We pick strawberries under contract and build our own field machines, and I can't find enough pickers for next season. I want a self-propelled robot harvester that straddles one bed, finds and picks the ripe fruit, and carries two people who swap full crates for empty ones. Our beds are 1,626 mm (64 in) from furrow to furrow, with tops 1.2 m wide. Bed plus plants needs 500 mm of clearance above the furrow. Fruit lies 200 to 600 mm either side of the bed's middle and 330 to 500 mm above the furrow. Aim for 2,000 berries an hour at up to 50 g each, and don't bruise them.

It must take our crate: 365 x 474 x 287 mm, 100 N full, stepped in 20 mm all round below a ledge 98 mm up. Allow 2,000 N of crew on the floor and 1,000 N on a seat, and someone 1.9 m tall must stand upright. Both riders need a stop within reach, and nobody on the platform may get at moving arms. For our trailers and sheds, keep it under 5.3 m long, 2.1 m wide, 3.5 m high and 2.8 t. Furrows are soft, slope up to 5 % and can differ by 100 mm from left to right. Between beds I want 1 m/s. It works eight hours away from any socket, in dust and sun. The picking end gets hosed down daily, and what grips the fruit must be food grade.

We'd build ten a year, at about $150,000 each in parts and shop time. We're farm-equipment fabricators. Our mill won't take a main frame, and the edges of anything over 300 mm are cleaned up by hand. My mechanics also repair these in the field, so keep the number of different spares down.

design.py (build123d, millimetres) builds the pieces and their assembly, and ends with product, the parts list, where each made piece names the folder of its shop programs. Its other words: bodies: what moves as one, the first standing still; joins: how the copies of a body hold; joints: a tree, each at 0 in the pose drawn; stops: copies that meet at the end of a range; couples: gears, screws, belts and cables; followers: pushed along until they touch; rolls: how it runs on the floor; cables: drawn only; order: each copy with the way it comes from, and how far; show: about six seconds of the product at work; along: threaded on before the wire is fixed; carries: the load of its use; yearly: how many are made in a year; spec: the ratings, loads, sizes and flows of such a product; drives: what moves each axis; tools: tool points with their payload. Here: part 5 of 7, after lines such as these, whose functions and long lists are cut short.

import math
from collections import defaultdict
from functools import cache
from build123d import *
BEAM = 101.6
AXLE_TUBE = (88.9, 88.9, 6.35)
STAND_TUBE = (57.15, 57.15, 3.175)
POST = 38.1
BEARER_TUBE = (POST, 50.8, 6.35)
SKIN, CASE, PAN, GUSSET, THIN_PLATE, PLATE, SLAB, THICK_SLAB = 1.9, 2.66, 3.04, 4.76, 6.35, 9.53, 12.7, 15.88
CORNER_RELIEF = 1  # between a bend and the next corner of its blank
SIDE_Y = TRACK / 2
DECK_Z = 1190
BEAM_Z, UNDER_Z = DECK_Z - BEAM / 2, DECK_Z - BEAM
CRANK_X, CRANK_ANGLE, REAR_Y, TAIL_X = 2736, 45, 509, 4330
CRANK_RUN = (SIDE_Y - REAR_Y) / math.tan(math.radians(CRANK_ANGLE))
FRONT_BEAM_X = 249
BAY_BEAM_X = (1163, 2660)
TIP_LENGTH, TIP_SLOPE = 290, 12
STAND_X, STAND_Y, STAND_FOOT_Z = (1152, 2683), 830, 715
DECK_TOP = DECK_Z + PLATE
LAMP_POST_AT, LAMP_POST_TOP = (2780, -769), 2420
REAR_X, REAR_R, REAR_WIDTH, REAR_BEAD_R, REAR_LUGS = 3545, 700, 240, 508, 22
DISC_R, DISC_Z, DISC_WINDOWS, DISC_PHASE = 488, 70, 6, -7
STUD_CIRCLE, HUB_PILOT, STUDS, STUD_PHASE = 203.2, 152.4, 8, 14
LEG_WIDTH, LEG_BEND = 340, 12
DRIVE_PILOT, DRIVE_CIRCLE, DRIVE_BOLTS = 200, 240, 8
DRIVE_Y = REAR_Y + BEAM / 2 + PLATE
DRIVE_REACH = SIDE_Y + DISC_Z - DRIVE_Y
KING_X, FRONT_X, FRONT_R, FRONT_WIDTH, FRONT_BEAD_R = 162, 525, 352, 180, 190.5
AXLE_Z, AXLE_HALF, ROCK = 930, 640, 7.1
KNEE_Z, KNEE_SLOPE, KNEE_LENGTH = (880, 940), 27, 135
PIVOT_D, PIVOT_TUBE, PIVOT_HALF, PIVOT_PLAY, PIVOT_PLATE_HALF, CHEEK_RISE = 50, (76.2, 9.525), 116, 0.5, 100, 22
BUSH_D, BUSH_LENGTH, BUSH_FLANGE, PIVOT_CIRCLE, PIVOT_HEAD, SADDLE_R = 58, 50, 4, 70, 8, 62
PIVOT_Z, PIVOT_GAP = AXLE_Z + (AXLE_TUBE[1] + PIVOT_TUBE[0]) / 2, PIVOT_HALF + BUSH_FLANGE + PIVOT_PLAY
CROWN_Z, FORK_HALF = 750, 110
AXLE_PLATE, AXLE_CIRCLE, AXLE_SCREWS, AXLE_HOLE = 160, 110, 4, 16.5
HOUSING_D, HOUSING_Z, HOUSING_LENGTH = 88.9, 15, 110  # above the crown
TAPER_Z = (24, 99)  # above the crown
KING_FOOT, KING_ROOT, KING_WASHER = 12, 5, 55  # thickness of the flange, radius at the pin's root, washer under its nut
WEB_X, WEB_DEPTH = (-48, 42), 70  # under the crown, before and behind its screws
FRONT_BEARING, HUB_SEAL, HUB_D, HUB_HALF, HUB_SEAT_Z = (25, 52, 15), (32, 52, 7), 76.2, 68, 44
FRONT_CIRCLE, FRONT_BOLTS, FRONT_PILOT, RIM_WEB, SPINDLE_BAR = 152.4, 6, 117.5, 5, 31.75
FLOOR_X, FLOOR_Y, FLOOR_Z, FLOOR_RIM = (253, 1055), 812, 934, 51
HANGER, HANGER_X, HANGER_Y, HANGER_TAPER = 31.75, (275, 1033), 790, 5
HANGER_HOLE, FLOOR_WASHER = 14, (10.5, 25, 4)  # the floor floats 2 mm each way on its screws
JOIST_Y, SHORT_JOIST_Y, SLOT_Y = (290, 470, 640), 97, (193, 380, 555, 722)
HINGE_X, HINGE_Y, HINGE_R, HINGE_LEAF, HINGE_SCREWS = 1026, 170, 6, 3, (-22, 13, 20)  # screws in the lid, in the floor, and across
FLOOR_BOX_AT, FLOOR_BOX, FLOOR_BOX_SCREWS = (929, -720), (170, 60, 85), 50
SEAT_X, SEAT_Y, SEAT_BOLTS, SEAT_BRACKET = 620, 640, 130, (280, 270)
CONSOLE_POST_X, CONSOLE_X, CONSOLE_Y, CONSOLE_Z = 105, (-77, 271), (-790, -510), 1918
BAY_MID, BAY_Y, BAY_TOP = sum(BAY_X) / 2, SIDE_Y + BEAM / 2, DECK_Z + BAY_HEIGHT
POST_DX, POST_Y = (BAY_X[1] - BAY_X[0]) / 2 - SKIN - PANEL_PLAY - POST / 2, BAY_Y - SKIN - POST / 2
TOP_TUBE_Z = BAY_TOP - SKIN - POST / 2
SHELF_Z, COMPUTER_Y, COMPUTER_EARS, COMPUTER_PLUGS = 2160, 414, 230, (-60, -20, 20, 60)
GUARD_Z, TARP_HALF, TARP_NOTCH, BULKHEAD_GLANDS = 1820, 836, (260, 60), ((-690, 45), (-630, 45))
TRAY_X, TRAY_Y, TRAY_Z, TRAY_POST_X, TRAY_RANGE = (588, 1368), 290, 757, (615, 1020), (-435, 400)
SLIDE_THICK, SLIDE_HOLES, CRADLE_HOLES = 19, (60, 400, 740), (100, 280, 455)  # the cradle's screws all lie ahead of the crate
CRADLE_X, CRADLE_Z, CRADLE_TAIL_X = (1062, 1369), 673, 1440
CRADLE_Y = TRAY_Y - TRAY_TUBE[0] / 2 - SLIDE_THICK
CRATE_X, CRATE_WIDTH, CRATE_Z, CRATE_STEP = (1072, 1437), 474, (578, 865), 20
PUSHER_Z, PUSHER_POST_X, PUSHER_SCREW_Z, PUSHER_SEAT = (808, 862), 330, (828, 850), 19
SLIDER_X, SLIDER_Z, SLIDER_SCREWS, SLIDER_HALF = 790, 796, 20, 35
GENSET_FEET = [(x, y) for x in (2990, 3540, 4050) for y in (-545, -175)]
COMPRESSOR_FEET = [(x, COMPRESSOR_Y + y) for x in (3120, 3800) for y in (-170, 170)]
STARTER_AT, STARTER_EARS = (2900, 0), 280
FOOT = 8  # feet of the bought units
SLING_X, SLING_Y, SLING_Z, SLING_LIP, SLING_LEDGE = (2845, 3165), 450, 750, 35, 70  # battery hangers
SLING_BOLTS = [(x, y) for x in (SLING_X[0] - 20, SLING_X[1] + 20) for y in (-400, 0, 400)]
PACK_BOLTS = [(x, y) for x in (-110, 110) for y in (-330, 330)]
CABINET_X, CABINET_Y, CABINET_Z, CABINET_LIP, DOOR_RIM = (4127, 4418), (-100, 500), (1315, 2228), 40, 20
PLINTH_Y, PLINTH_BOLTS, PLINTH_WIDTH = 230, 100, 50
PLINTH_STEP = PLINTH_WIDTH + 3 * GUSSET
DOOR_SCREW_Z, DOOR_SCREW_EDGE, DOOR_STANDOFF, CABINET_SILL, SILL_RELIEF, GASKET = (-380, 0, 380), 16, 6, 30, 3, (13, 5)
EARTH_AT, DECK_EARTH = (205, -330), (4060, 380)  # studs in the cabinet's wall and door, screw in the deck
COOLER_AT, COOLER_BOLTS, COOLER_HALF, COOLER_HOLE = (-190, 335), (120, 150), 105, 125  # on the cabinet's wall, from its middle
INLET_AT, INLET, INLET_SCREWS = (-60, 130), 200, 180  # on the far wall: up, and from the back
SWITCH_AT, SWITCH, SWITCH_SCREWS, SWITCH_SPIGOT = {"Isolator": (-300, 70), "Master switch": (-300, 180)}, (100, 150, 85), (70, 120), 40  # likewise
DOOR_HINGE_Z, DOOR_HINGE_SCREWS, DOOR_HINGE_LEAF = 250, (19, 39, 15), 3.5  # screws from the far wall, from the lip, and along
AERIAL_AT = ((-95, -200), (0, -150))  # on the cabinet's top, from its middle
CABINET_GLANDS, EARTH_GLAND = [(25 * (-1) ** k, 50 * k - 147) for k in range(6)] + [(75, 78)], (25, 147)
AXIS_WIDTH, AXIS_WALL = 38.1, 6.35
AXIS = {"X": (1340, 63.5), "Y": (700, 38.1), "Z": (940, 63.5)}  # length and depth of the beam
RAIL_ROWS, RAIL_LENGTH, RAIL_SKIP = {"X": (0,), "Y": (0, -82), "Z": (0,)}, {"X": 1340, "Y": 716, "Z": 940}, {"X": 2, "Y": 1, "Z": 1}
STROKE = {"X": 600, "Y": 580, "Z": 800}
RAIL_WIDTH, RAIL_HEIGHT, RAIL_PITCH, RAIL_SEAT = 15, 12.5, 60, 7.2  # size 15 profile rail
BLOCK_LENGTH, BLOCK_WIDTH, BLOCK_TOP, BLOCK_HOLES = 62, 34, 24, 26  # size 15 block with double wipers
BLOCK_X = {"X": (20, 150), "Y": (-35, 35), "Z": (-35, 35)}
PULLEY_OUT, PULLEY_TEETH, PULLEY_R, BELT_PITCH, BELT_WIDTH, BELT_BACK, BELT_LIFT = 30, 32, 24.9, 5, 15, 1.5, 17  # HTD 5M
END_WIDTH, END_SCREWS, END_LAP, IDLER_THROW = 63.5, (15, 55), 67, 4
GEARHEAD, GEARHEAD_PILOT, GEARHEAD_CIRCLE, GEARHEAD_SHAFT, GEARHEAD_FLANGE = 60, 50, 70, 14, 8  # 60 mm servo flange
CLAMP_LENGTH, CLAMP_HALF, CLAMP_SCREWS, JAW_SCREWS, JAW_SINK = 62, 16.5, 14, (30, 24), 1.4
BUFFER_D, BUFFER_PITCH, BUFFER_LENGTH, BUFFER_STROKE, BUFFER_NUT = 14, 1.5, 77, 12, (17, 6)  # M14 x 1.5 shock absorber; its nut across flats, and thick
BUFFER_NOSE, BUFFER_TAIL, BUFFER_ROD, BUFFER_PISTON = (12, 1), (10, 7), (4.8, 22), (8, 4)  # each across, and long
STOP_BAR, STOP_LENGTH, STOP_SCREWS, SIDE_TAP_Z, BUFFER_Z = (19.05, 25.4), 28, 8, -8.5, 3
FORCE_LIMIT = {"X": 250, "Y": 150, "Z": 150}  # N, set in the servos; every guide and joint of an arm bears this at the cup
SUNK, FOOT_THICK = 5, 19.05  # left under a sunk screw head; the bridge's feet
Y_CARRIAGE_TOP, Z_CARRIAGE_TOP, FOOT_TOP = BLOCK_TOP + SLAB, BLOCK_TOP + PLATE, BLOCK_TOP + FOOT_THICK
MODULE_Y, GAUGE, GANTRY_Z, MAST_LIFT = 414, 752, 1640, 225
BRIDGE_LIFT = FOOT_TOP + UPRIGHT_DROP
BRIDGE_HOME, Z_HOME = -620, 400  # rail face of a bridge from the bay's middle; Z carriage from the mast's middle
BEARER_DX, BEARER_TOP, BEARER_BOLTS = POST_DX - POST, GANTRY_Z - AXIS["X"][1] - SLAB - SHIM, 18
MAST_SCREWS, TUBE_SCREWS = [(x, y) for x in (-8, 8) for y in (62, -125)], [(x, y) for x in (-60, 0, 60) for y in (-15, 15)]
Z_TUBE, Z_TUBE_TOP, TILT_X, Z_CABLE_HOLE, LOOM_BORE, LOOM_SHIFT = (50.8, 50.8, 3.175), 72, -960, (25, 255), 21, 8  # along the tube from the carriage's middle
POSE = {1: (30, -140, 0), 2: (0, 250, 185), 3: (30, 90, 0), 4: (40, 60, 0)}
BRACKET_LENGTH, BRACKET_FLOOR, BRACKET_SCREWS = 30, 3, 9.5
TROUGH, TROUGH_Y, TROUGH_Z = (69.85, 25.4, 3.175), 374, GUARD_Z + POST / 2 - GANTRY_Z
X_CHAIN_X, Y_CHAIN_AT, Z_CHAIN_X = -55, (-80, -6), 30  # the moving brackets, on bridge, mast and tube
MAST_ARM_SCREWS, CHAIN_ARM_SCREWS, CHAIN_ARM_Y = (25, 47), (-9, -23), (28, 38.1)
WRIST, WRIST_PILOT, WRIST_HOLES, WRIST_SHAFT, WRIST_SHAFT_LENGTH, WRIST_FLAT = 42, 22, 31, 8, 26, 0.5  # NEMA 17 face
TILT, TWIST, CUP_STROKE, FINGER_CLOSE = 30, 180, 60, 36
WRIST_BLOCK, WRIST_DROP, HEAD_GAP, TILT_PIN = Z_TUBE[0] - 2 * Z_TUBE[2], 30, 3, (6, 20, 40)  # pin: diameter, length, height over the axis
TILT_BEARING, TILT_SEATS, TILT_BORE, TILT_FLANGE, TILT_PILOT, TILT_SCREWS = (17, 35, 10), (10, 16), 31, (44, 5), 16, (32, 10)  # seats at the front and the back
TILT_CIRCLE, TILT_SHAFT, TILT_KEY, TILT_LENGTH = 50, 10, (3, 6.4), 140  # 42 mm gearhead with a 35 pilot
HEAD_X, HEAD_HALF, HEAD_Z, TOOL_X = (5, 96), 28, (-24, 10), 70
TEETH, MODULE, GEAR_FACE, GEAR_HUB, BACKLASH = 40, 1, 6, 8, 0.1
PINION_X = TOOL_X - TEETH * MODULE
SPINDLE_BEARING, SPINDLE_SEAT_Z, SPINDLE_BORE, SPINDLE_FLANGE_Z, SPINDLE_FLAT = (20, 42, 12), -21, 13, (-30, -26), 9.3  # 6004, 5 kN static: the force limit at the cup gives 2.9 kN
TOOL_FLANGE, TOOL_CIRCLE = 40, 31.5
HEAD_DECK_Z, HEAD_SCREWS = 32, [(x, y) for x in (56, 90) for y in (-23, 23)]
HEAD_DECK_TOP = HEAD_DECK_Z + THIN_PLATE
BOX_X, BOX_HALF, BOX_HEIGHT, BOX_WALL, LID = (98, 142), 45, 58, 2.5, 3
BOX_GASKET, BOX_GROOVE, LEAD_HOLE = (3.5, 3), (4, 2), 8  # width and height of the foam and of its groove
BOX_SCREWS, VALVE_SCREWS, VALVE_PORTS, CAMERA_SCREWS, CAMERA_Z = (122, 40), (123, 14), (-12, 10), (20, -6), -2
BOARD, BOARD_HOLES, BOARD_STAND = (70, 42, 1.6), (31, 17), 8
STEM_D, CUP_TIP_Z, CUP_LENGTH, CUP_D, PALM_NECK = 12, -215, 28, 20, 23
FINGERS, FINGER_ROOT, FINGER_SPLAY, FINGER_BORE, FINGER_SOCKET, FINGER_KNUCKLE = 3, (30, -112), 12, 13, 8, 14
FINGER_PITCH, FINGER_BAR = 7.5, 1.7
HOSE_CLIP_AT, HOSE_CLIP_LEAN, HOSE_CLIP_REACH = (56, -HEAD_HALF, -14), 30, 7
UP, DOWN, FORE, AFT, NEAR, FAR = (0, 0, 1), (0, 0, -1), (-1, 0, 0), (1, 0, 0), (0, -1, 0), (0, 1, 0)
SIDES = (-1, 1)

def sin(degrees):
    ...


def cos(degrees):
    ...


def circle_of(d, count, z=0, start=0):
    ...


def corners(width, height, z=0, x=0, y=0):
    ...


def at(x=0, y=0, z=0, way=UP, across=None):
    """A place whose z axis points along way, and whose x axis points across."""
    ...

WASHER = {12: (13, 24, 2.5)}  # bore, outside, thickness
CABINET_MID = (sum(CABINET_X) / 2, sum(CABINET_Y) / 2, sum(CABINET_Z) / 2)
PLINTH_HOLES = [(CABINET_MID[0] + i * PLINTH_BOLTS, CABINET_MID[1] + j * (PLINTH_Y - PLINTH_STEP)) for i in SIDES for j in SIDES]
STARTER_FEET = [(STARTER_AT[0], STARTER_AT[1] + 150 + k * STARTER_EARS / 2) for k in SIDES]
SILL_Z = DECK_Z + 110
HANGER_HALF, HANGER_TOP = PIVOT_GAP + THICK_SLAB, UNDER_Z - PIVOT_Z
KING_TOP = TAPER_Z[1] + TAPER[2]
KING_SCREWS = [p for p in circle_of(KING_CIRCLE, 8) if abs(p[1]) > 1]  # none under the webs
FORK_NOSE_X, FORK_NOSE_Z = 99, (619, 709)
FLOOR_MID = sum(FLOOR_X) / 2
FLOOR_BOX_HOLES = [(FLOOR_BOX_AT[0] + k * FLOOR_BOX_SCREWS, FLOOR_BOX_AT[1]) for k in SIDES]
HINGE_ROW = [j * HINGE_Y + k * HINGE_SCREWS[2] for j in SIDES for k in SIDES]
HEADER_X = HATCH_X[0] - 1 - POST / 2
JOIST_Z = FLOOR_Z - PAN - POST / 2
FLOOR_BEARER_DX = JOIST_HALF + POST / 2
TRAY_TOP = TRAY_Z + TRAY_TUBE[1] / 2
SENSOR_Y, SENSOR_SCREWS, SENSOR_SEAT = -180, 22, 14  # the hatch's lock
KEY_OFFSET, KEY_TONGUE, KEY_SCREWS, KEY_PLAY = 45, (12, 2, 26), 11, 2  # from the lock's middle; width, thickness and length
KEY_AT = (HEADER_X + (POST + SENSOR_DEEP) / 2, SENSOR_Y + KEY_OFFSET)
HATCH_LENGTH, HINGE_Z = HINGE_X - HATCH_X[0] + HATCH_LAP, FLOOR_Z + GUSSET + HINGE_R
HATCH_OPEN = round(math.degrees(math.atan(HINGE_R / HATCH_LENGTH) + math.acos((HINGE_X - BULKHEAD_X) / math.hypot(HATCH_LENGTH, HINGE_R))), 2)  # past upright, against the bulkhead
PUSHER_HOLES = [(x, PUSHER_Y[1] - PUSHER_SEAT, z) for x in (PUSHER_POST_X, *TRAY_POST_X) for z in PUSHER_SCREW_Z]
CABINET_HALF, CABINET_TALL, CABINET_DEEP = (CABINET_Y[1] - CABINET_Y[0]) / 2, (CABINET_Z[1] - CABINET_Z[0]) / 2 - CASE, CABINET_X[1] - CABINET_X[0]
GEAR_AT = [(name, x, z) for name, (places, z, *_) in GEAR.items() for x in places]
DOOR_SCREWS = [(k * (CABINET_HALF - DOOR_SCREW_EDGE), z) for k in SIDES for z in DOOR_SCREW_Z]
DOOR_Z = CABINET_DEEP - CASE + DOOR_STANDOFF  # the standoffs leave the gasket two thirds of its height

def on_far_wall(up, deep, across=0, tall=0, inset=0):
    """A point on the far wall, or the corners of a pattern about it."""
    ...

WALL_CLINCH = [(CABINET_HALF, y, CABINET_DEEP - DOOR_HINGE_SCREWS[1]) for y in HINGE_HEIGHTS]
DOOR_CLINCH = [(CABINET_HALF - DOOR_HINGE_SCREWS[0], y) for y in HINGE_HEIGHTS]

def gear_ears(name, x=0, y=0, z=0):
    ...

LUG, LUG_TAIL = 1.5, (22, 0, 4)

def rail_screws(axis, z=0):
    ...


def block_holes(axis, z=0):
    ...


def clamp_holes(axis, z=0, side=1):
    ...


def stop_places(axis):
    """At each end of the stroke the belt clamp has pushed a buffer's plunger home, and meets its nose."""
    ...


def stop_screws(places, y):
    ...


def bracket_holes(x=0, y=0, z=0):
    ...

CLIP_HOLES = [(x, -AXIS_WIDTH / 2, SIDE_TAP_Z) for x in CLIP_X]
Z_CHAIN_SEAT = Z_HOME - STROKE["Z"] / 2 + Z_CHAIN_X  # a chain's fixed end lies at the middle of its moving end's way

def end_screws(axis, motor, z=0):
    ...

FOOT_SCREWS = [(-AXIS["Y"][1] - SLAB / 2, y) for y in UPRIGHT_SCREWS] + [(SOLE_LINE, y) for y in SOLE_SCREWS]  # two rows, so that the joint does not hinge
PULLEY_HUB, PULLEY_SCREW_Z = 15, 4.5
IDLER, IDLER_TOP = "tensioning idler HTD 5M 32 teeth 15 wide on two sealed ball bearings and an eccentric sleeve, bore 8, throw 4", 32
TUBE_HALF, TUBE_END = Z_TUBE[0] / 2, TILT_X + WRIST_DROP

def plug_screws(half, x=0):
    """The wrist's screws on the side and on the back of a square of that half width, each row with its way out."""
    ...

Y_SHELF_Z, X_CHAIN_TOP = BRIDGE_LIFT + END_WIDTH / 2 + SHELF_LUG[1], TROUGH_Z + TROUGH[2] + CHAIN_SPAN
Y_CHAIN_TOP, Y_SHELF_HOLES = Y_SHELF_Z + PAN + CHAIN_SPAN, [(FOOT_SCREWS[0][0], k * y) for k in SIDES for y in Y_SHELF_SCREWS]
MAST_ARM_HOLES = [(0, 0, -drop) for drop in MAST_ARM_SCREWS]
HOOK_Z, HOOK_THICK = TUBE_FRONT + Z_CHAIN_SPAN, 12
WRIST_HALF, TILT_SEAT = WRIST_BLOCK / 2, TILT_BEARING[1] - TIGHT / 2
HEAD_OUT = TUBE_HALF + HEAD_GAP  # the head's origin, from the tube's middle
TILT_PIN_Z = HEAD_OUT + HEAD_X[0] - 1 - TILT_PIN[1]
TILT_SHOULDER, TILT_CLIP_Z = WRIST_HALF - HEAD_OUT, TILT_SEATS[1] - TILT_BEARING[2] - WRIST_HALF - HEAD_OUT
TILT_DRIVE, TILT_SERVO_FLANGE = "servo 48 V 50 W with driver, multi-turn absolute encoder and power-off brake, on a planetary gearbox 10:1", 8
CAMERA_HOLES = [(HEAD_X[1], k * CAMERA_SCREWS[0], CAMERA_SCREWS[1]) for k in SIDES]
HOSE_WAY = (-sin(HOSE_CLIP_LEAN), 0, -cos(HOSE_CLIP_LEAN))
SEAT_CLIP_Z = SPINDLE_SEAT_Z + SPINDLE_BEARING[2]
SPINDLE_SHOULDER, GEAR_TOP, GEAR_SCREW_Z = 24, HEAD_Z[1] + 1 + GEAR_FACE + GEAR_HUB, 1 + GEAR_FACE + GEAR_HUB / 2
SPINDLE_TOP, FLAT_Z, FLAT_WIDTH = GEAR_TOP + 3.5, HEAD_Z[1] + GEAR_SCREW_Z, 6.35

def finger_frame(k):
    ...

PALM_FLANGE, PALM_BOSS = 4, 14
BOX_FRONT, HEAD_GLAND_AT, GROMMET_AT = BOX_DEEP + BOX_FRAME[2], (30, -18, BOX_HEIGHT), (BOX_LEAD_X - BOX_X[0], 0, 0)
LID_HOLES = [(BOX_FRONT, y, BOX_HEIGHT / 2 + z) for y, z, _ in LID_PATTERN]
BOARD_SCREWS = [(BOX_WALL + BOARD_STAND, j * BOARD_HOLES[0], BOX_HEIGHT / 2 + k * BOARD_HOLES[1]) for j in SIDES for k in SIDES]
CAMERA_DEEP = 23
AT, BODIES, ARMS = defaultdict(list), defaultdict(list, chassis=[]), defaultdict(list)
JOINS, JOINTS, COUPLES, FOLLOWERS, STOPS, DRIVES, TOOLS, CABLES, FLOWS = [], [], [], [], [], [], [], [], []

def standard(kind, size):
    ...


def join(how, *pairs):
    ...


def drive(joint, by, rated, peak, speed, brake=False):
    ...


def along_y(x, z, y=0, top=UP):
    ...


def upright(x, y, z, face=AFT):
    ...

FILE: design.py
def weld_frame(shop):
    rails = [shop.put("Near rail", at(0, -SIDE_Y, BEAM_Z))]
    front = shop.put("Front beam", along_y(FRONT_BEAM_X, BEAM_Z))
    beams = shop.put("Bay beam", along_y(BAY_BEAM_X[0], BEAM_Z), along_y(BAY_BEAM_X[1], BEAM_Z, top=DOWN))
    rails.append(shop.put("Far rail", at(0, SIDE_Y, BEAM_Z), way=FAR))
    join("weld", (rails, [front, *beams]))
    cranks, rear_rails = [], []
    for k, rail in zip(SIDES, rails):
        top = UP if k < 0 else DOWN
        crank = shop.put("Crank tube", at(CRANK_X, k * SIDE_Y, BEAM_Z, top, (cos(CRANK_ANGLE), -k * sin(CRANK_ANGLE), 0)))
        rear_rails.append(shop.put("Rear rail", at(CRANK_X + CRANK_RUN, k * REAR_Y, BEAM_Z, top)))
        join("weld", (crank, [rail, rear_rails[-1]]), (rail, shop.put("Rail cap", at(0, k * SIDE_Y, BEAM_Z, AFT), way=FORE)))
        join("weld", (rail, shop.put("Stand", *[upright(x, k * STAND_Y, STAND_FOOT_Z) for x in STAND_X], way=DOWN)))
        join("weld", (rail, shop.put("Floor hanger", *[upright(x, k * HANGER_Y, FLOOR_Z) for x in HANGER_X], way=DOWN)))
        join("weld", (rail, shop.put("Seat bracket", at(SEAT_X, k * (SIDE_Y - BEAM / 2), DECK_Z - GUSSET, UP, (0, -k, 0)))))
        cranks.append(crank)
    # the legs come first, so that each leg beam is clamped to their ears as they are folded
    legs = [shop.put("Rear leg", at(REAR_X, k * (DRIVE_Y - PLATE), REAR_R, (0, k, 0), (-k, 0, 0)), way=DOWN) for k in SIDES]
    leg_beams = shop.put("Leg beam", *[along_y(REAR_X + k * ((LEG_WIDTH - BEAM) / 2 - PLATE), BEAM_Z) for k in SIDES])
    tail = shop.put("Tail beam", along_y(TAIL_X + BEAM / 2, BEAM_Z), way=AFT)
    join("weld", (rear_rails, [*leg_beams, tail]))
    for k, rail, leg in zip(SIDES, rear_rails, legs):
        slope = at(TAIL_X + BEAM / 2, k * (REAR_Y + BEAM / 2 + (2 * GUSSET + CORNER_RELIEF) * sin(TIP_SLOPE)), DECK_Z, (0, k * sin(TIP_SLOPE), cos(TIP_SLOPE)), (0, k * cos(TIP_SLOPE), -sin(TIP_SLOPE)))
        join("weld", (tail, shop.put("Tail tip", slope * Pos(0, 0, -GUSSET), way=(0, k, 0))))
        join("weld", (leg, [rail, *leg_beams]))
    join("weld", (shop.put("Engine deck", at(z=DECK_Z)), [*rear_rails, tail]))
    # the axle's hanger is welded and bored as a box of its own, small enough for the mill; its seams on the beam lie 50 clear of the bores
    hanger = shop.aside()
    plates = [hanger.put("Pivot plate", at(KING_X + PIVOT_GAP, 0, PIVOT_Z, AFT))]
    cheeks = hanger.put("Pivot cheek", *[at(KING_X, y, PIVOT_Z, NEAR) for y in (-PIVOT_PLATE_HALF, PIVOT_PLATE_HALF + SLAB)], way=DOWN)
    plates.append(hanger.put("Pivot plate", at(KING_X - PIVOT_GAP, 0, PIVOT_Z, FORE, NEAR), way=FORE))
    lid = hanger.put("Pivot lid", at(KING_X, 0, UNDER_Z + CHEEK_RISE))
    shop.fit(hanger, "axle hanger", DOWN)
    join("weld", (cheeks, [*plates, lid]), (front, [plates[0], *cheeks, lid]))
    # the bay's frame
    posts = {(i, j): shop.put("Bay post", upright(BAY_MID + i * POST_DX, j * POST_Y, DECK_Z, (0, j, 0))) for i in SIDES for j in SIDES}
    for k, rail in zip(SIDES, rails):
        side, end = [posts[i, k] for i in SIDES], [posts[k, j] for j in SIDES]
        join("weld", (rail, side))
        for piece, z in (("Sill tube", SILL_Z), ("Guard tube", GUARD_Z), ("Shelf tube", SHELF_Z), ("Top end tube", TOP_TUBE_Z)):
            join("weld", (shop.put(piece, at(BAY_MID + k * POST_DX, 0, z, UP, (0, -k, 0)), way=(k, 0, 0)), end))
        join("weld", (shop.put("Gantry bearer", along_y(BAY_MID + k * BEARER_DX, BEARER_TOP - BEARER_TUBE[1] / 2), way=(-k, 0, 0)), end))
        join("weld", (shop.put("Foot side tube", at(BAY_MID, k * POST_Y, DECK_Z + POST / 2, UP, (k, 0, 0)), way=(0, k, 0)), [rail, *side]))
        join("weld", (shop.put("Top side tube", at(BAY_MID, k * POST_Y, TOP_TUBE_Z, UP, (k, 0, 0))), side))
    join("weld", (cranks[0], shop.put("Lamp post", upright(*LAMP_POST_AT, DECK_Z))))
    post = shop.put("Console post", upright(CONSOLE_POST_X, BEAM / 2 - SIDE_Y + STAND_TUBE[0] / 2, UNDER_Z + 10))
    base = shop.put("Console base", CONSOLE * Pos(0, 0, -THIN_PLATE))
    join("weld", (post, [rails[0], base]), (base, shop.put("Console tray", CONSOLE)))
    return cheeks


CONSOLE = at(CONSOLE_X[0], sum(CONSOLE_Y) / 2, CONSOLE_Z)


def build_fork(fork, side, title):
    """In a frame on top of the crown, on the kingpin's axis."""
    top = fork.put("Fork crown", at(z=-THICK_SLAB))
    legs = fork.put("Fork leg", *[at(FRONT_X - KING_X, y, FRONT_R - CROWN_Z, NEAR) for y in (-FORK_HALF, FORK_HALF + SLAB)], way=DOWN)
    front = fork.put("Fork front", at(FORK_NOSE_X - KING_X, 0, FORK_NOSE_Z[0] - CROWN_Z, AFT), way=FORE)
    webs = fork.put("Fork web", *[at(x, 0, -THICK_SLAB, AFT) for x in WEB_X], way=DOWN, travel=600)
    join("weld", (webs, [top, *legs]), (legs, [top, front]), (front, fork.put("Tow loop", at(FORK_NOSE_X - KING_X, 0, FORK_NOSE_Z[0] + 8 - CROWN_Z), way=FORE)))
    fork.put("Kingpin")
    fork.nuts("Washer", 12, [(x, y, -THICK_SLAB) for x, y, _ in KING_SCREWS], DOWN)
    fork.screws("Cap screw", 12, 30, [(x, y, -THICK_SLAB - WASHER[12][2]) for x, y, _ in KING_SCREWS], DOWN)  # grade 10.9
    fork.put("Kingpin ring", at(z=KING_FOOT))
    spin = f"{title} front wheel"
    wheel = fork.aside(at(FRONT_X - KING_X, 0, FRONT_R - CROWN_Z, (0, side, 0)), spin)
    hub = wheel.put("Front hub")
    join("weld", (hub, [wheel.put("Hub flange", at(z=PLATE - SLAB)), wheel.put("Hub pilot", at(z=PLATE))]))
    for k in (-1, 1):
        seat = at(0, 0, k * HUB_SEAT_Z, (0, 0, k))
        outer, _ = wheel.unit(("Hub bearing outer", seat), ("Hub bearing inner", seat, fork.body), way=(0, 0, k))
        join("press", (outer, hub))
        if k < 0:
            wheel.put("Wheel spindle", body=fork.body, travel=250)
        join("press", (hub, wheel.put("Hub seal", at(0, 0, k * HUB_HALF, (0, 0, -k)), way=(0, 0, k))))
        wheel.put("Wheel spacer", seat * Pos(0, 0, FRONT_BEARING[2]), way=(0, 0, k), body=fork.body)
    _, tyre = wheel.unit(("Front rim", at()), ("Front tyre", at()), travel=250)
    wheel.put("Wheel bolt", *[at(*p) for p in circle_of(FRONT_CIRCLE, FRONT_BOLTS, PLATE + RIM_WEB)], travel=25)
    fork.fit(wheel, spin, (1, 0, -1), 600)
    for k in SIDES:
        end = fork.within(at(FRONT_X - KING_X, k * (FORK_HALF + SLAB), FRONT_R - CROWN_Z, (0, k, 0)))
        end.put("Axle plate", travel=30)
        end.screws("Bolt", 8, 16, circle_of(AXLE_CIRCLE, AXLE_SCREWS, THIN_PLATE, 45))
        end.screws("Bolt", 16, 45, [(0, 0, THIN_PLATE)])
    wheel.joint(spin, "hinge", fork.body, spin, (0, 0, 0), (0, 0, side))
    return [spin, tyre]


def hang_front_axle(shop, cheeks):
    axle, housings = shop.aside(body="axle"), []
    beam = axle.put("Axle beam", along_y(KING_X, AXLE_Z))
    tube = axle.put("Pivot tube", at(KING_X, 0, PIVOT_Z, AFT))
    for k in SIDES:
        join("weld", (axle.put("Pivot saddle", at(KING_X + k * AXLE_TUBE[0] / 2, 0, PIVOT_Z, (k, 0, 0), (0, k, 0)), way=(k, 0, 0)), [beam, tube]))
        plates = [axle.put("Axle cheek", at(KING_X + k * AXLE_TUBE[0] / 2, k * SIDE_Y, 0, (k, 0, 0), (0, k, 0)), way=(k, 0, 0))]
        housings.append(axle.put("Kingpin housing", at(KING_X, k * SIDE_Y, CROWN_Z)))
        slope = (0, k * sin(KNEE_SLOPE), cos(KNEE_SLOPE)), (0, k * cos(KNEE_SLOPE), -sin(KNEE_SLOPE))
        knees = axle.put("Knee plate", *[at(KING_X, k * (AXLE_HALF + 3), z, *slope) for z in KNEE_Z], way=(-k, 0, 0))
        plates.append(axle.put("Axle cheek", at(KING_X - k * (AXLE_TUBE[0] / 2 + PLATE), k * SIDE_Y, 0, (k, 0, 0), (0, k, 0)), way=(-k, 0, 0)))
        join("weld", (plates, [beam, housings[-1], *knees]))
    for k, title, housing in zip(SIDES, ("near", "far"), housings):
        join("press", (tube, axle.put("Pivot bush", at(KING_X + k * PIVOT_HALF, 0, PIVOT_Z, (k, 0, 0)), way=(k, 0, 0))))
        head = axle.within(at(KING_X, k * SIDE_Y, CROWN_Z))
        for seat, way in ((at(z=TAPER_Z[0]), DOWN), (at(z=KING_TOP, way=DOWN), UP)):
            cup, _ = head.unit(("Taper cup", seat), ("Taper cone", seat, f"{title} fork"), way=way)
            join("press", (cup, housing))
        join("press", (housing, head.put("Kingpin seal", at(z=HOUSING_Z), way=DOWN)))
    shop.fit(axle, "front axle", DOWN, 400)
    pivot = shop.within(at(KING_X - HANGER_HALF, 0, PIVOT_Z, FORE))
    pivot.put("Pivot pin", travel=300)
    pivot.screws("Bolt", 8, 20, circle_of(PIVOT_CIRCLE, 2, PIVOT_HEAD))
    pivot.put("Grease nipple", at(z=PIVOT_HEAD), travel=20)
    shop.joint("axle rock", "hinge", "chassis", "axle", (KING_X, 0, PIVOT_Z), AFT, range=[-ROCK, ROCK], holds_by="load")
    STOPS.extend({"joint": "axle rock", "at": k * ROCK, "between": [beam, cheek]} for k, cheek in zip(SIDES, cheeks))
    return housings


def fit_castor(shop, side, title, housing):
    """The fork swivels freely all round; the two drive wheels steer."""
    body, head = f"{title} fork", shop.within(at(KING_X, side * SIDE_Y, CROWN_Z), "axle")
    fork = head.aside(body=body)
    wheel = build_fork(fork, side, title)
    head.fit(fork, body, DOWN, 200)
    head.put("Thrust washer", at(z=KING_TOP), body=body, travel=50)
    head.nuts("Lock nut", 20, [(0, 0, KING_TOP + GUSSET)], body=body)
    join("press", (housing, head.put("Dust cap", at(z=HOUSING_Z + HOUSING_LENGTH), travel=50)))
    head.joint(f"{title} castor", "hinge", "axle", body, (0, 0, 0), UP)
    return wheel


def build_rear_wheel(shop, side, title):
    spin = f"{title} drive wheel"
    leg = shop.within(at(REAR_X, side * DRIVE_Y, REAR_R, (0, side, 0), (-side, 0, 0)))
    phase = Rot(0, 0, -side * DISC_PHASE)
    unit = leg.unit(("Wheel drive", at()), ("Wheel drive hub", phase, spin), travel=450)
    leg.screws("Cap screw", 12, 30, circle_of(DRIVE_CIRCLE, DRIVE_BOLTS, -PLATE, 22.5), DOWN, travel=440)
    wheel = leg.aside(phase * Pos(0, 0, DRIVE_REACH - DISC_Z), spin)
    join("weld", (wheel.put("Rear rim"), wheel.put("Wheel disc", at(z=DISC_Z))))
    tyre = wheel.put("Rear tyre", travel=300)
    join("press", (tyre, f"Rear rim-{len(AT['Rear rim'])}"))  # levered over the flange and held on its bead seats by its air
    leg.fit(wheel, spin, UP, 400)
    leg.within(phase, spin).put("Wheel nut", *[at(*p) for p in circle_of(STUD_CIRCLE, STUDS, DRIVE_REACH + SLAB, STUD_PHASE)], travel=45)
    leg.joint(spin, "hinge", "chassis", spin, (0, 0, DRIVE_REACH), (0, 0, side))
    drive(spin, unit, 2000, 3000, 105, True)  # 21.8 N m and 1750 rpm through 100:1, at 92 %
    return [spin, tyre]


def build_floor(shop):
    floor = shop.aside()
    pan = floor.put("Floor pan", at(FLOOR_MID, 0, FLOOR_Z - PAN))
    bearers = floor.put("Floor bearer", *[along_y(FLOOR_MID + k * FLOOR_BEARER_DX, JOIST_Z) for k in SIDES], way=DOWN)
    header = floor.put("Hatch header", along_y(HEADER_X, JOIST_Z), way=DOWN)
    join("weld", (pan, [*bearers, header]), (floor.put("Short joist", *[at(FLOOR_MID, k * SHORT_JOIST_Y, JOIST_Z) for k in SIDES], way=DOWN), [pan, bearers[0], header]))
    for k in SIDES:
        joists = floor.put("Floor joist", *[at(FLOOR_MID, k * y, JOIST_Z) for y in JOIST_Y], way=DOWN)
        posts = floor.put("Tray post", *[upright(x, k * TRAY_Y, TRAY_TOP, (k, 0, 0)) for x in (*TRAY_POST_X, PUSHER_POST_X)[:3 if k > 0 else 2]], way=DOWN)
        join("weld", (joists, [pan, *bearers]), (joists[JOIST_Y.index(TRAY_Y)], [header, *posts]), (bearers[1], posts[1]))
        join("weld", (posts[:2], floor.put("Tray beam", at(TRAY_X[0], k * TRAY_Y, TRAY_Z, (0, 0, -k)), way=DOWN)))
    join("weld", (pan, floor.put("Toe board", upright(FLOOR_X[1], 0, FLOOR_Z), way=AFT)))
    actuator = floor.unit(("Tray actuator", at()), ("Tray slider", at(), "tray"), way=NEAR)
    floor.screws("Cap screw", 4, 25, PUSHER_HOLES, NEAR, travel=60)
    for k in SIDES:
        slide = floor.within(at(TRAY_X[0], k * (CRADLE_Y + SLIDE_THICK), TRAY_Z, (0, -k, 0)))
        slide.unit(("Tray slide", at()), ("Tray runner", at(), "tray"), travel=100)
        slide.screws("Cap screw", 5, 8, [(x, 0, 3) for x in SLIDE_HOLES], travel=60)
    tray = floor.within(body="tray")
    cradle = tray.put("Crate cradle", at(z=CRADLE_Z), way=AFT, travel=800)
    for k in SIDES:
        tray.screws("Cap screw", 5, 10, [(TRAY_X[0] + x, k * (CRADLE_Y - PAN), TRAY_Z) for x in CRADLE_HOLES], (0, -k, 0))
    tray.screws("Cap screw", 5, 12, [(SLIDER_X + k * SLIDER_SCREWS, CRADLE_Y - PAN, SLIDER_Z) for k in SIDES], NEAR)
    # In use the tray brings the crate under the hatch, and the crew lifts it straight out
    join("rests", (tray.put("Crate", at(sum(CRATE_X) / 2, 0, CRADLE_Z + PAN), way=None, path=[[0, 0, 100], [450, 0, 0]]), cradle))
    switch = floor.within(at(HEADER_X + POST / 2, SENSOR_Y, JOIST_Z, AFT))
    switch.put("Hatch switch", travel=30)
    switch.screws("Cap screw", 4, 20, [(k * SENSOR_SCREWS, 0, SENSOR_SEAT) for k in SIDES], travel=60)
    floor.put("Floor box", at(*FLOOR_BOX_AT, FLOOR_Z))
    floor.screws("Cap screw", 4, 10, [(*p, FLOOR_Z - PAN) for p in FLOOR_BOX_HOLES], DOWN)
    shop.fit(floor, "floor", DOWN, 300)
    hangers = [(x, k * HANGER_Y) for x in HANGER_X for k in SIDES]
    shop.put("Floor washer", *[at(*p, FLOOR_Z - PAN - POST, DOWN) for p in hangers], way=DOWN, travel=30)
    shop.screws("Cap screw", 10, 65, [(*p, FLOOR_Z - PAN - POST - FLOOR_WASHER[2]) for p in hangers], DOWN)
    shop.joint("tray", "slide", "chassis", "tray", (SLIDER_X, 0, TRAY_Z), AFT, range=list(TRAY_RANGE))
    drive("tray", actuator, 150, 200, 200, True)
    hatch = shop.aside(body="hatch")
    lid = hatch.put("Hatch lid", at(HINGE_X, 0, FLOOR_Z))
    hatch.put("Hatch key", at(*KEY_AT, FLOOR_Z, DOWN, FAR), way=DOWN, travel=20)
    hatch.screws("Button screw", 4, 6, [(KEY_AT[0], KEY_AT[1] + k * KEY_SCREWS, FLOOR_Z - KEY_TONGUE[1]) for k in SIDES], DOWN, travel=35)
    shop.fit(hatch, "hatch", UP, 100)
    for k in SIDES:
        pin = at(HINGE_X, k * HINGE_Y, HINGE_Z)
        hinge = shop.unit(("Hatch hinge", pin), ("Hatch hinge leaf", pin, "hatch"), travel=30)
    shop.screws("Button screw", 4, 8, [(HINGE_X + HINGE_SCREWS[0], y, FLOOR_Z + GUSSET + HINGE_LEAF) for y in HINGE_ROW], body="hatch")
    shop.screws("Button screw", 4, 12, [(HINGE_X + HINGE_SCREWS[1], y, FLOOR_Z + HINGE_LEAF) for y in HINGE_ROW])
    shop.joint("hatch", "hinge", "chassis", "hatch", (HINGE_X, 0, HINGE_Z), FAR, range=[0, HATCH_OPEN], holds_by=hinge)
    STOPS.extend([{"joint": "hatch", "at": 0, "between": [lid, pan]}, {"joint": "hatch", "at": HATCH_OPEN, "between": [lid, "Bulkhead-1"]}])


def panel_part(bench, piece, place, thickness, nut="Panel nut"):
    """A part that goes through a panel, and its nut."""
    spot = bench.within(place)
    spot.put(piece, travel=80)
    spot.put(nut, at(z=-thickness, way=DOWN), way=DOWN, travel=45)


def build_power(shop):
    sling = shop.aside(at(sum(SLING_X) / 2, 0, SLING_Z))
    hangers, braces = [], []
    for k in SIDES:
        hangers.append(sling.put("Battery hanger", at(across=(k, 0, 0)), way=(k, 0, 0)))
        braces.append(sling.put("Battery brace", at(0, k * SLING_Y, PAN, (0, k, 0), (-k, 0, 0)), way=(0, k, 0)))
    join("weld", (hangers, braces))
    sling.put("Buffer battery", at(z=PAN), travel=500)
    sling.screws("Cap screw", 8, 16, [(*p, 0) for p in PACK_BOLTS], DOWN)
    shop.fit(sling, "buffer battery", DOWN, 500)
    shop.screws("Cap screw", 8, 12, [(*p, DECK_Z - PAN) for p in SLING_BOLTS], DOWN)
    shop.unit(*[(piece, at()) for piece in ("Genset base", "Generator", "Engine", "Engine fittings", "Radiator", "Radiator hose", "Top hose", "Silencer")], travel=1300)
    shop.screws("Bolt", 8, 16, [(*p, DECK_TOP + FOOT) for p in GENSET_FEET], singly=True)
    shop.unit(*[(piece, at()) for piece in ("Air receiver", "Air gauge", "Air pump", "Pump motor", "Pump belt", "Belt guard")], travel=1300)
    shop.screws("Bolt", 8, 16, [(*p, DECK_TOP + FOOT) for p in COMPRESSOR_FEET])
    shop.put("Starter battery", at(STARTER_AT[0], STARTER_AT[1] + 150, DECK_TOP), travel=1300)
    shop.screws("Bolt", 8, 16, [(*p, DECK_TOP + FOOT) for p in STARTER_FEET])
    x, y, z = CABINET_MID
    shop.put("Cabinet plinth", *[at(x, y + k * (PLINTH_Y - PLINTH_STEP), DECK_TOP, UP, (k, 0, 0)) for k in SIDES], way=AFT, travel=400)
    shop.screws("Cap screw", 6, 12, [(*p, DECK_TOP + GUSSET) for p in PLINTH_HOLES])
    shop.put("Earth lug", at(*DECK_EARTH, DECK_TOP))
    shop.screws("Cap screw", 6, 10, [(*DECK_EARTH, DECK_TOP + LUG)])
    cabinet = shop.aside()
    wall = cabinet.within(at(CABINET_X[0], y, z, AFT))
    body = wall.put("Cabinet body")
    wall.clinch(body, "Stud", "5x16", [p for unit in GEAR_AT for p in gear_ears(*unit)])
    wall.clinch(body, "Stud", "6x16", [(*EARTH_AT, 0)])
    wall.clinch(body, "Standoff", f"5x{DOOR_STANDOFF}", [(*p, CABINET_DEEP - CASE) for p in DOOR_SCREWS])
    wall.clinch(body, "Clinch nut", 4, [(x - CASE, y, z) for x, y, z in WALL_CLINCH], FORE, FORE)
    ends = [cabinet.put("Cabinet bottom", at(x, y, CABINET_Z[0]), way=DOWN), cabinet.put("Cabinet top", at(x, y, CABINET_Z[1] - CASE))]
    join("weld", (body, ends))
    for piece, (dx, dy) in zip(("GNSS aerial", "Radio aerial"), AERIAL_AT):
        panel_part(cabinet, piece, at(x + dx, y + dy, CABINET_Z[1]), CASE)
    for dx, dy in CABINET_GLANDS:
        panel_part(cabinet, "Cable gland", at(x + dx, y + dy, CABINET_Z[0], DOWN), CASE, "Gland nut")
    panel_part(cabinet, "Head gland", at(x + EARTH_GLAND[0], y + EARTH_GLAND[1], CABINET_Z[0], DOWN), CASE, "Head gland nut")
    for piece, spot, screws in [*[(name, spot, SWITCH_SCREWS) for name, spot in SWITCH_AT.items()], ("Air inlet", INLET_AT, (INLET_SCREWS, INLET_SCREWS))]:
        wall.put(piece, at(*on_far_wall(*spot)[0], AFT, DOWN), way=AFT, travel=40)
        wall.screws("Cap screw", 4, 10, on_far_wall(*spot, *screws, CASE), FORE, travel=80)
    wall.unit(*[(piece, at(*COOLER_AT, 0, DOWN, FORE)) for piece in ("Cooler", "Cooler filter")], way=DOWN)
    wall.screws("Cap screw", 6, 12, corners(*COOLER_BOLTS, CASE, *COOLER_AT), travel=320)
    shop.fit(cabinet, "cabinet", AFT, 600)
    shop.put(standard("Bolt", "8x20"), *[at(*p) for p in corners(2 * PLINTH_BOLTS, 2 * PLINTH_Y, CABINET_Z[0] + CASE, x, y)], way=None, path=[[0, 0, 50], [400, 0, 0]])
    shop.nuts("Lock nut", 8, corners(2 * PLINTH_BOLTS, 2 * PLINTH_Y, CABINET_Z[0] - GUSSET, x, y), DOWN)
    wall = shop.within(at(CABINET_X[0], y, z, AFT))
    for name, across, up in GEAR_AT:
        wall.put(name, at(across, up, CASE), travel=320)
        wall.nuts("Lock nut", 5, gear_ears(name, across, up, CASE + 5.5))
    wall.put("Earth lug", at(*EARTH_AT, CASE, UP, FAR), travel=320)
    wall.nuts("Lock nut", 6, [(*EARTH_AT, CASE + LUG)])
    join("glue", (body, wall.put("Door gasket", at(z=CABINET_DEEP))))
    door = wall.aside(at(z=DOOR_Z))
    sheet = door.put("Cabinet door")
    door.clinch(sheet, "Stud", "6x16", [(*EARTH_AT, SKIN)], DOWN, UP)
    door.clinch(sheet, "Clinch nut", 4, [(*p, 0) for p in DOOR_CLINCH], DOWN, DOWN)
    door.put("Earth lug", at(*EARTH_AT, 0, DOWN, FAR), way=DOWN)
    door.nuts("Lock nut", 6, [(*EARTH_AT, -LUG)], DOWN)
    wall.fit(door, "cabinet door")
    wall.screws("Cap screw", 5, 8, [(*p, DOOR_Z + SKIN) for p in DOOR_SCREWS])
    wall.put("Door hinge", *[at(CABINET_HALF, k * DOOR_HINGE_Z, CABINET_DEEP) for k in SIDES], way=(1, 0, 1), travel=40)
    wall.screws("Button screw", 4, 10, [(x + DOOR_HINGE_LEAF, y, z) for x, y, z in WALL_CLINCH], AFT)
    wall.screws("Button screw", 4, 8, [(*p, DOOR_Z + SKIN + DOOR_HINGE_LEAF) for p in DOOR_CLINCH])


BELT_RADIUS = PULLEY_TEETH * BELT_PITCH / (2 * math.pi)
BELT_FORCE = 1.27 * 5 * 0.92 / (BELT_RADIUS / 1000)  # N from 1.27 N m through 5:1


def build_axis(axis, letter, name):
    """Beam, rail, end plates, drive, idler and belt, on the body of axis. Gives what a carriage couples to."""
    length, depth = AXIS[letter]
    axis.put({"X": "X beam", "Y": "Y beam", "Z": "Z mast"}[letter])
    motor, idler = (axis.within(at(k * (length / 2 + PULLEY_OUT), 0, -depth, UP, (-k, 0, 0))) for k in SIDES)
    for end, piece in ((motor, "motor"), (idler, "idler")):
        end.put(f"{letter} {piece} plate", at(z=-SLAB), way=DOWN)
        end.screws("Cap screw", 5, 20, end_screws(letter, end is motor, -SLAB), DOWN)
    gearhead, _, shaft = motor.unit(("Gearhead", at(z=-SLAB)), ("Servo motor", at(z=-SLAB)), ("Gearhead shaft", at(z=-SLAB), f"{name} pulley"), way=DOWN)
    motor.screws("Cap screw", 5, 20, circle_of(GEARHEAD_CIRCLE, 4, -SLAB - GEARHEAD_FLANGE, 45), DOWN)
    pulley = motor.put("Drive pulley", body=f"{name} pulley")
    motor.screws("Set screw", 4, 8, [(-PULLEY_HUB, 0, PULLEY_SCREW_Z)], FORE, f"{name} pulley")
    wheel, _ = idler.unit(("Idler pulley", at(), f"{name} idler"), ("Idler sleeve", at()))
    idler.screws("Cap screw", 8, 45, [(0, IDLER_THROW, IDLER_TOP)])
    axis.put(f"{letter} rail", *[at(y=y) for y in RAIL_ROWS[letter]])
    axis.screws("Cap screw", 4, 16, rail_screws(letter, RAIL_SEAT))
    belt = axis.put(f"{letter} belt", at(z=-depth), way=None, in_place="threaded")
    motor.joint(f"{name} pulley", "hinge", axis.body, f"{name} pulley", (0, 0, BELT_LIFT), UP)
    idler.joint(f"{name} idler", "hinge", axis.body, f"{name} idler", (0, 0, BELT_LIFT), UP)
    COUPLES.append({"follows": f"{name} idler", "drive": f"{name} pulley", "between": [wheel, pulley], "belt": belt})
    drive(name, (gearhead, shaft), min(round(BELT_FORCE), FORCE_LIMIT[letter]), FORCE_LIMIT[letter], 1000 if letter == "X" else 1500, True)
    return pulley, belt


def thread_blocks(axis, letter, x, body, end=1):
    for offset in sorted(BLOCK_X[letter], key=lambda v: end * v):
        axis.put("Guide block", *[at(x + offset, y) for y in RAIL_ROWS[letter]], way=(end, 0, 0), travel=round(AXIS[letter][0] / 2 - end * (x + offset) + 100), body=body)

def fit_end_stop(axis, name, x, side, clamp_x):
    """The buffer is set and locked in its block on the bench. Its spring holds the plunger out, or against the clamp where that is near."""
    stop = axis.aside(at(x, AXIS_WIDTH / 2))
    nose_x = -side * (STOP_LENGTH / 2 + BUFFER_NOSE[1])
    out = min(BUFFER_STROKE, abs(x + nose_x - clamp_x) - CLAMP_LENGTH / 2)
    stop.put("Stop block")
    nose = stop.within(upright(nose_x, STOP_BAR[0] / 2, BUFFER_Z, (-side, 0, 0)))
    buffer, plunger = nose.unit(("Buffer", at()), ("Buffer plunger", at(z=out), name), way=DOWN, travel=50)
    nose.put("Buffer nut", at(z=-BUFFER_NOSE[1] - STOP_LENGTH, way=DOWN), way=DOWN, travel=BUFFER_LENGTH)
    axis.fit(stop, name, FAR, 30)
    slide_range = [-out, BUFFER_STROKE - out]
    nose.joint(name, "slide", axis.body, name, (0, 0, 0), UP, range=slide_range)
    STOPS.extend({"joint": name, "at": end, "between": [plunger, buffer]} for end in slide_range)
    return name, buffer, plunger


def grip_belt(axis, letter, x, name, pulley, belt):
    """Sets the end stops, and clamps the belt to the carriage that stands at x."""
    clamp_x = x + sum(BLOCK_X[letter]) / 2
    buffers = [fit_end_stop(axis, f"{name} buffer {title}", end, k, clamp_x) for k, title, end in zip(SIDES, "ab", stop_places(letter))]
    axis.screws("Cap screw", 4, 25, stop_screws(stop_places(letter), AXIS_WIDTH / 2 + STOP_BAR[0]), FAR)
    spot = axis.within(at(clamp_x, PULLEY_R, BELT_LIFT - AXIS[letter][1], FAR, FORE), name)
    spot.put("Belt jaw", at(z=-GUSSET), way=FAR)
    clamp = spot.put("Short clamp" if letter == "Y" else "Long clamp", travel=40)
    spot.screws("Cap screw", 4, 16, corners(*JAW_SCREWS, SLAB - JAW_SINK))
    # The clamp is no wheel: it rides on the belt, 160 mm to a turn of the pulley
    COUPLES.append({"follows": f"{name} pulley", "drive": name, "ratio": -math.degrees(1 / BELT_RADIUS), "between": [pulley, clamp], "belt": belt})
    FOLLOWERS.extend({"joint": joint, "between": [plunger, clamp], "toward": 1} for joint, _, plunger in buffers)
    return [[clamp, buffer] for _, buffer, _ in buffers]


def slide(axis, name, parent, x, span, stops):
    axis.joint(name, "slide", parent, name, (x, 0, RAIL_HEIGHT), AFT, range=span)
    STOPS.extend({"joint": name, "at": end, "between": pair} for end, pair in zip(span, stops))


def fit_bracket(bench, place, piece="Chain bracket"):
    """An end of an energy chain, which runs along the place's x."""
    seat = bench.within(place)
    seat.put(piece, travel=30)
    seat.screws("Cap screw", 3, 8, bracket_holes(z=BRACKET_FLOOR), travel=35)


def build_head(head, n):
    """In the head's frame, on the body that tilts."""
    twist, pinion_body, stem = f"twist {n}", f"twist {n} pinion", f"cup {n}"
    body, tool = head.put("Head body"), head.within(at(TOOL_X))
    journal = head.within(at(way=AFT))
    journal.put("Tilt spindle", way=DOWN, travel=20)
    journal.screws("Cap screw", 4, 16, corners(*TILT_SCREWS), DOWN)
    for z in (SPINDLE_SEAT_Z, HEAD_Z[1] - SPINDLE_BEARING[2]):
        outer, _ = tool.unit(("Spindle bearing outer", at(z=z)), ("Spindle bearing inner", at(z=z), twist), travel=45)
        join("press", (outer, body))
        if z == SPINDLE_SEAT_Z:
            tool.put("Seat circlip", at(z=SEAT_CLIP_Z), travel=40)
            tool.put("Bearing spacer", at(z=SEAT_CLIP_Z), travel=40, body=twist)
    gripper = tool.within(body=twist)
    ARMS[n] += [head, gripper]
    gripper.put("Twist spindle", way=DOWN, travel=70)
    wheel = gripper.put("Twist wheel", at(z=HEAD_Z[1]), travel=30)
    gripper.put("Twist circlip", at(z=GEAR_TOP), travel=10)
    gripper.screws("Set screw", 4, 6, [(-SPINDLE_FLAT - 6, 0, FLAT_Z)], FORE)
    palm = gripper.put("Palm", way=DOWN, travel=90)
    gripper.screws("Cap screw", 3, 8, circle_of(TOOL_CIRCLE, FINGERS, SPINDLE_FLANGE_Z[0] - PALM_FLANGE, 60), DOWN)
    for k in range(FINGERS):
        root, name = gripper.within(Location(finger_frame(k))), f"finger {n}{'abc'[k]}"
        finger = root.put("Finger", way=DOWN, travel=30, body=name)
        join("clamp", (finger, palm))
        join("press", (root.put(standard("Insert", "5x6"), at(z=PALM_BOSS), travel=10), palm))  # melted in, which also seals it
        root.put("Tube tee" if k < FINGERS - 1 else "Tube fitting", at(z=PALM_BOSS), travel=10)
        # A finger is its own air drive and curls along its length
        root.joint(name, "hinge", twist, name, (0, 0, -FINGER_KNUCKLE), FAR, range=[0, FINGER_CLOSE], flexes=finger)
        drive(name, (palm, finger), 0.13, 0.15, 180)  # it meets a 30 mm berry at a third of its air, and the rest presses with 3 N
        FLOWS.append({"of": "air", "bar": FINGER_BAR, "in": root.point((0, 0, PALM_BOSS - 2)), "out": root.point((-1, 0, -50)), "bore": 3})
    head.put("Gear cover", at(z=HEAD_Z[1]), travel=40)
    head.put("Hose clip", at(*HOSE_CLIP_AT, NEAR, HOSE_WAY), way=NEAR, travel=10)
    head.put("Stereo camera", at(HEAD_X[1], 0, CAMERA_Z), way=AFT, travel=40)
    head.screws("Cap screw", 3, 30, [(x + CAMERA_DEEP, y, z) for x, y, z in CAMERA_HOLES], AFT)
    deck = head.aside(at(z=HEAD_DECK_TOP))
    horns = deck.put("Head deck", at(z=-THIN_PLATE))
    phase = Rot(0, 0, 180 / TEETH)
    servo = deck.unit(("Wrist servo", at(PINION_X, way=DOWN)), ("Wrist shaft", at(PINION_X) * phase * at(way=DOWN), pinion_body), travel=50)
    deck.screws("Cap screw", 3, 12, corners(WRIST_HOLES, WRIST_HOLES, -THIN_PLATE, PINION_X), DOWN)
    shaft = deck.within(at(PINION_X, 0, HEAD_Z[1] - HEAD_DECK_TOP) * phase, pinion_body)
    pinion = shaft.put("Twist pinion", way=DOWN, travel=30)
    shaft.screws("Set screw", 3, 6, [(WRIST_FLAT - WRIST_SHAFT / 2 - 6, 0, GEAR_SCREW_Z)], FORE)
    deck.put("Valve block", at(VALVE_SCREWS[0], 0, -THIN_PLATE), way=DOWN, travel=40)
    deck.screws("Cap screw", 3, 12, [(VALVE_SCREWS[0], k * VALVE_SCREWS[1], 0) for k in SIDES])
    box = deck.within(at(BOX_X[0]))
    box.put("Head box", travel=40)
    box.put("Lead grommet", at(*GROMMET_AT), travel=12)
    box.put("Head gland", at(*HEAD_GLAND_AT), travel=20)
    box.put("Head gland nut", at(*HEAD_GLAND_AT) * at(z=-BOX_WALL, way=DOWN), way=None, path=[[0, 0, -12], [40 * v for v in box.way(AFT)]])
    deck.screws("Tapping screw", 2.9, 13, [(BOX_SCREWS[0], k * BOX_SCREWS[1], -THIN_PLATE) for k in SIDES], DOWN)
    box.put("Head board", at(BOX_WALL + BOARD_STAND, 0, BOX_HEIGHT / 2, AFT), way=AFT, travel=60)
    box.screws("Tapping screw", 2.9, 9.5, [(x + BOARD[2], y, z) for x, y, z in BOARD_SCREWS], AFT)
    box.put("Head gasket", at(BOX_FRONT - BOX_GROOVE[1], 0, BOX_HEIGHT / 2, AFT), way=AFT, travel=20)
    box.put("Head lid", at(BOX_FRONT, 0, BOX_HEIGHT / 2, AFT), way=AFT, travel=20)
    box.screws("Tapping screw", 2.9, 9.5, [(x + LID, y, z) for x, y, z in LID_HOLES], AFT)
    head.fit(deck, f"head deck {n}", UP, 60)
    head.screws("Cap screw", 3, 35, [(*p, HEAD_DECK_TOP) for p in HEAD_SCREWS])
    cylinder = tool.unit(("Cup cylinder", at(z=HEAD_DECK_TOP)), ("Cup stem", at(z=HEAD_DECK_TOP), stem), travel=260)
    cup = tool.put("Suction cup", at(z=CUP_TIP_Z), way=DOWN, travel=20, body=stem)
    join("press", (cup, cylinder[1]))
    tool.joint(twist, "hinge", head.body, twist, (0, 0, 0), UP, range=[-TWIST, TWIST])
    head.joint(pinion_body, "hinge", head.body, pinion_body, (PINION_X, 0, HEAD_DECK_TOP), UP)
    tool.joint(stem, "slide", head.body, stem, (0, 0, HEAD_DECK_TOP), UP, range=[0, CUP_STROKE])
    COUPLES.append({"follows": pinion_body, "drive": twist, "ratio": -1, "between": [pinion, wheel]})
    drive(twist, servo, 1.4, 4, 720)
    drive(stem, cylinder, 10, 30, 300)  # its spring lays the cup on the fruit, and air draws it back
    TOOLS.append({"on": cup, "at": tool.point((0, 0, CUP_TIP_Z)), "payload_kg": 0.05})
    return horns


def build_wrist(wrist, n):
    """In a frame where the tilt axis crosses the middle of the Z tube. The bearings carry the head, and the servo only turns it."""
    tilt, plug = f"tilt {n}", wrist.aside()
    housing = plug.put("Wrist housing")
    for k, depth in zip((1, -1), TILT_SEATS):
        seat = at(0, 0, k * (WRIST_HALF - depth), (0, 0, k))
        outer, _ = plug.unit(("Tilt bearing outer", seat), ("Tilt bearing inner", seat, tilt), way=(0, 0, k), travel=30)
        join("press", (outer, housing))
    wrist.fit(plug, f"wrist housing {n}", FORE, 100)
    for row, out in plug_screws(TUBE_HALF):
        wrist.screws("Cap screw", 5, 12, row, out)
    pin = wrist.put(standard("Dowel", f"{TILT_PIN[0]}x{TILT_PIN[1]}"), at(TILT_PIN[2], 0, TILT_PIN_Z), travel=30)
    join("press", (pin, housing))
    head = wrist.aside(at(0, 0, HEAD_OUT, AFT, UP), tilt)
    horns = build_head(head, n)
    wrist.fit(head, f"head {n}", UP, 60)
    wrist.put("Tilt circlip", at(z=HEAD_OUT + TILT_CLIP_Z, way=DOWN), way=DOWN, travel=30, body=tilt)
    face = at(z=-WRIST_HALF, across=NEAR)
    servo = wrist.unit(("Tilt servo", face), ("Tilt shaft", face, tilt), way=DOWN, travel=50)
    wrist.screws("Cap screw", 3, 16, circle_of(TILT_CIRCLE, 4, -WRIST_HALF - TILT_SERVO_FLANGE, 45), DOWN)
    head.joint(tilt, "hinge", wrist.body, tilt, (0, 0, 0), AFT, range=[-TILT, TILT])
    STOPS.extend({"joint": tilt, "at": k * TILT, "between": [horns, pin]} for k in SIDES)
    drive(tilt, servo, 1.4, 4, 720, True)


def build_mast(mast, n):
    """The Z axis with its tube and head."""
    name, down = f"z {n}", POSE[n][2]
    x = Z_HOME - down
    ARMS[n].append(mast)
    drive_parts = build_axis(mast, "Z", name)
    mast.put("Cable clip", *[at(*p, NEAR) for p in CLIP_HOLES], way=NEAR, travel=10)
    thread_blocks(mast, "Z", x, name)
    stops = grip_belt(mast, "Z", x, name, *drive_parts)
    carriage = mast.within(at(x, 0, BLOCK_TOP), name)
    carriage.put("Z carriage")
    carriage.screws("Cap screw", 4, 10, block_holes("Z", SUNK))
    carriage.screws("Cap screw", 4, 16, clamp_holes("Z", SUNK))
    tube = carriage.aside(at(z=PLATE + TUBE_HALF))
    join("press", (tube.put("Z tube"), tube.put("Tube bush", at(Z_TUBE_TOP, way=AFT), way=AFT, travel=20)))
    tube.put("Grommet", at(TUBE_END + Z_CABLE_HOLE[1], 0, TUBE_HALF), travel=20)
    fit_bracket(tube, at(Z_CHAIN_X, 0, TUBE_HALF), "Z chain bracket")
    build_wrist(tube.within(at(TILT_X)), n)
    carriage.fit(tube, f"z tube {n}", UP, 200)
    carriage.screws("Cap screw", 5, 12, [(*p, PLATE + Z_TUBE[2]) for p in TUBE_SCREWS])
    slide(mast, name, mast.body, x, [down - STROKE["Z"], down], stops)
    hook = mast.aside()
    hook.put("Chain hook", at(Z_CHAIN_SEAT - PLATE / 2, way=AFT, across=UP))
    fit_bracket(hook, at(Z_CHAIN_SEAT, 0, HOOK_Z, DOWN), "Z chain bracket")
    mast.fit(hook, f"chain hook {n}", NEAR, 100)
    mast.screws("Cap screw", 4, 25, [(Z_CHAIN_SEAT, -CHAIN_ARM_Y[1], z) for z in CHAIN_ARM_SCREWS], NEAR)
    top = at(Y_CHAIN_TOP - MAST_LIFT, 0, -AXIS["Z"][1], AFT, UP)
    arm = mast.aside(top)
    arm.put("Mast arm")
    fit_bracket(arm, at(Y_CHAIN_AT[0] - Y_CARRIAGE_TOP, Y_CHAIN_AT[1], 0, DOWN, FAR))
    mast.fit(arm, f"mast arm {n}", DOWN, 50)
    mast.within(top).screws("Cap screw", 5, 10, [(-PAN, y, z) for _, y, z in MAST_ARM_HOLES], FORE)


def build_bridge(bridge, n):
    """In a frame on the X rails' level, under the middle of the Y rail."""
    name, y = f"y {n}", POSE[n][1]
    axis = bridge.within(at(0, 0, BRIDGE_LIFT, AFT))
    drive_parts = build_axis(axis, "Y", name)
    for k in SIDES:
        bridge.put("Bridge foot", at(0, k * GAUGE / 2, BLOCK_TOP if k > 0 else FOOT_TOP, (0, 0, k)), way=DOWN)
        bridge.screws("Cap screw", 6, 30, [(u, k * (GAUGE / 2 + v), BLOCK_TOP) for u, v in FOOT_SCREWS], DOWN)
    thread_blocks(axis, "Y", y, name)
    stops = grip_belt(axis, "Y", y, name, *drive_parts)
    carriage = axis.within(at(y, 0, BLOCK_TOP), name)
    carriage.put("Y carriage", at(across=FAR))
    carriage.screws("Cap screw", 4, 10, block_holes("Y", SUNK))
    carriage.screws("Cap screw", 4, 16, clamp_holes("Y", SUNK))
    mast = bridge.aside(upright(Y_CARRIAGE_TOP + AXIS["Z"][1], y, MAST_LIFT), name)
    build_mast(mast, n)
    bridge.fit(mast, f"mast {n}", AFT, 250)
    carriage.screws("Cap screw", 5, 20, [(*p, 0) for p in MAST_SCREWS], DOWN)
    slide(axis, name, bridge.body, y, [-STROKE["Y"] / 2 - y, STROKE["Y"] / 2 - y], stops)
    shelf = bridge.aside()
    shelf.put("Chain shelf", at(z=Y_SHELF_Z))
    fit_bracket(shelf, at(*Y_CHAIN_AT, Y_SHELF_Z + PAN, UP, FAR))
    fit_bracket(shelf, at(X_CHAIN_X, TROUGH_Y, X_CHAIN_TOP, DOWN))
    bridge.fit(shelf, f"chain shelf {n}", FORE, 150)
    bridge.screws("Cap screw", 4, 12, [(*p, Y_SHELF_Z + PAN) for p in Y_SHELF_HOLES])
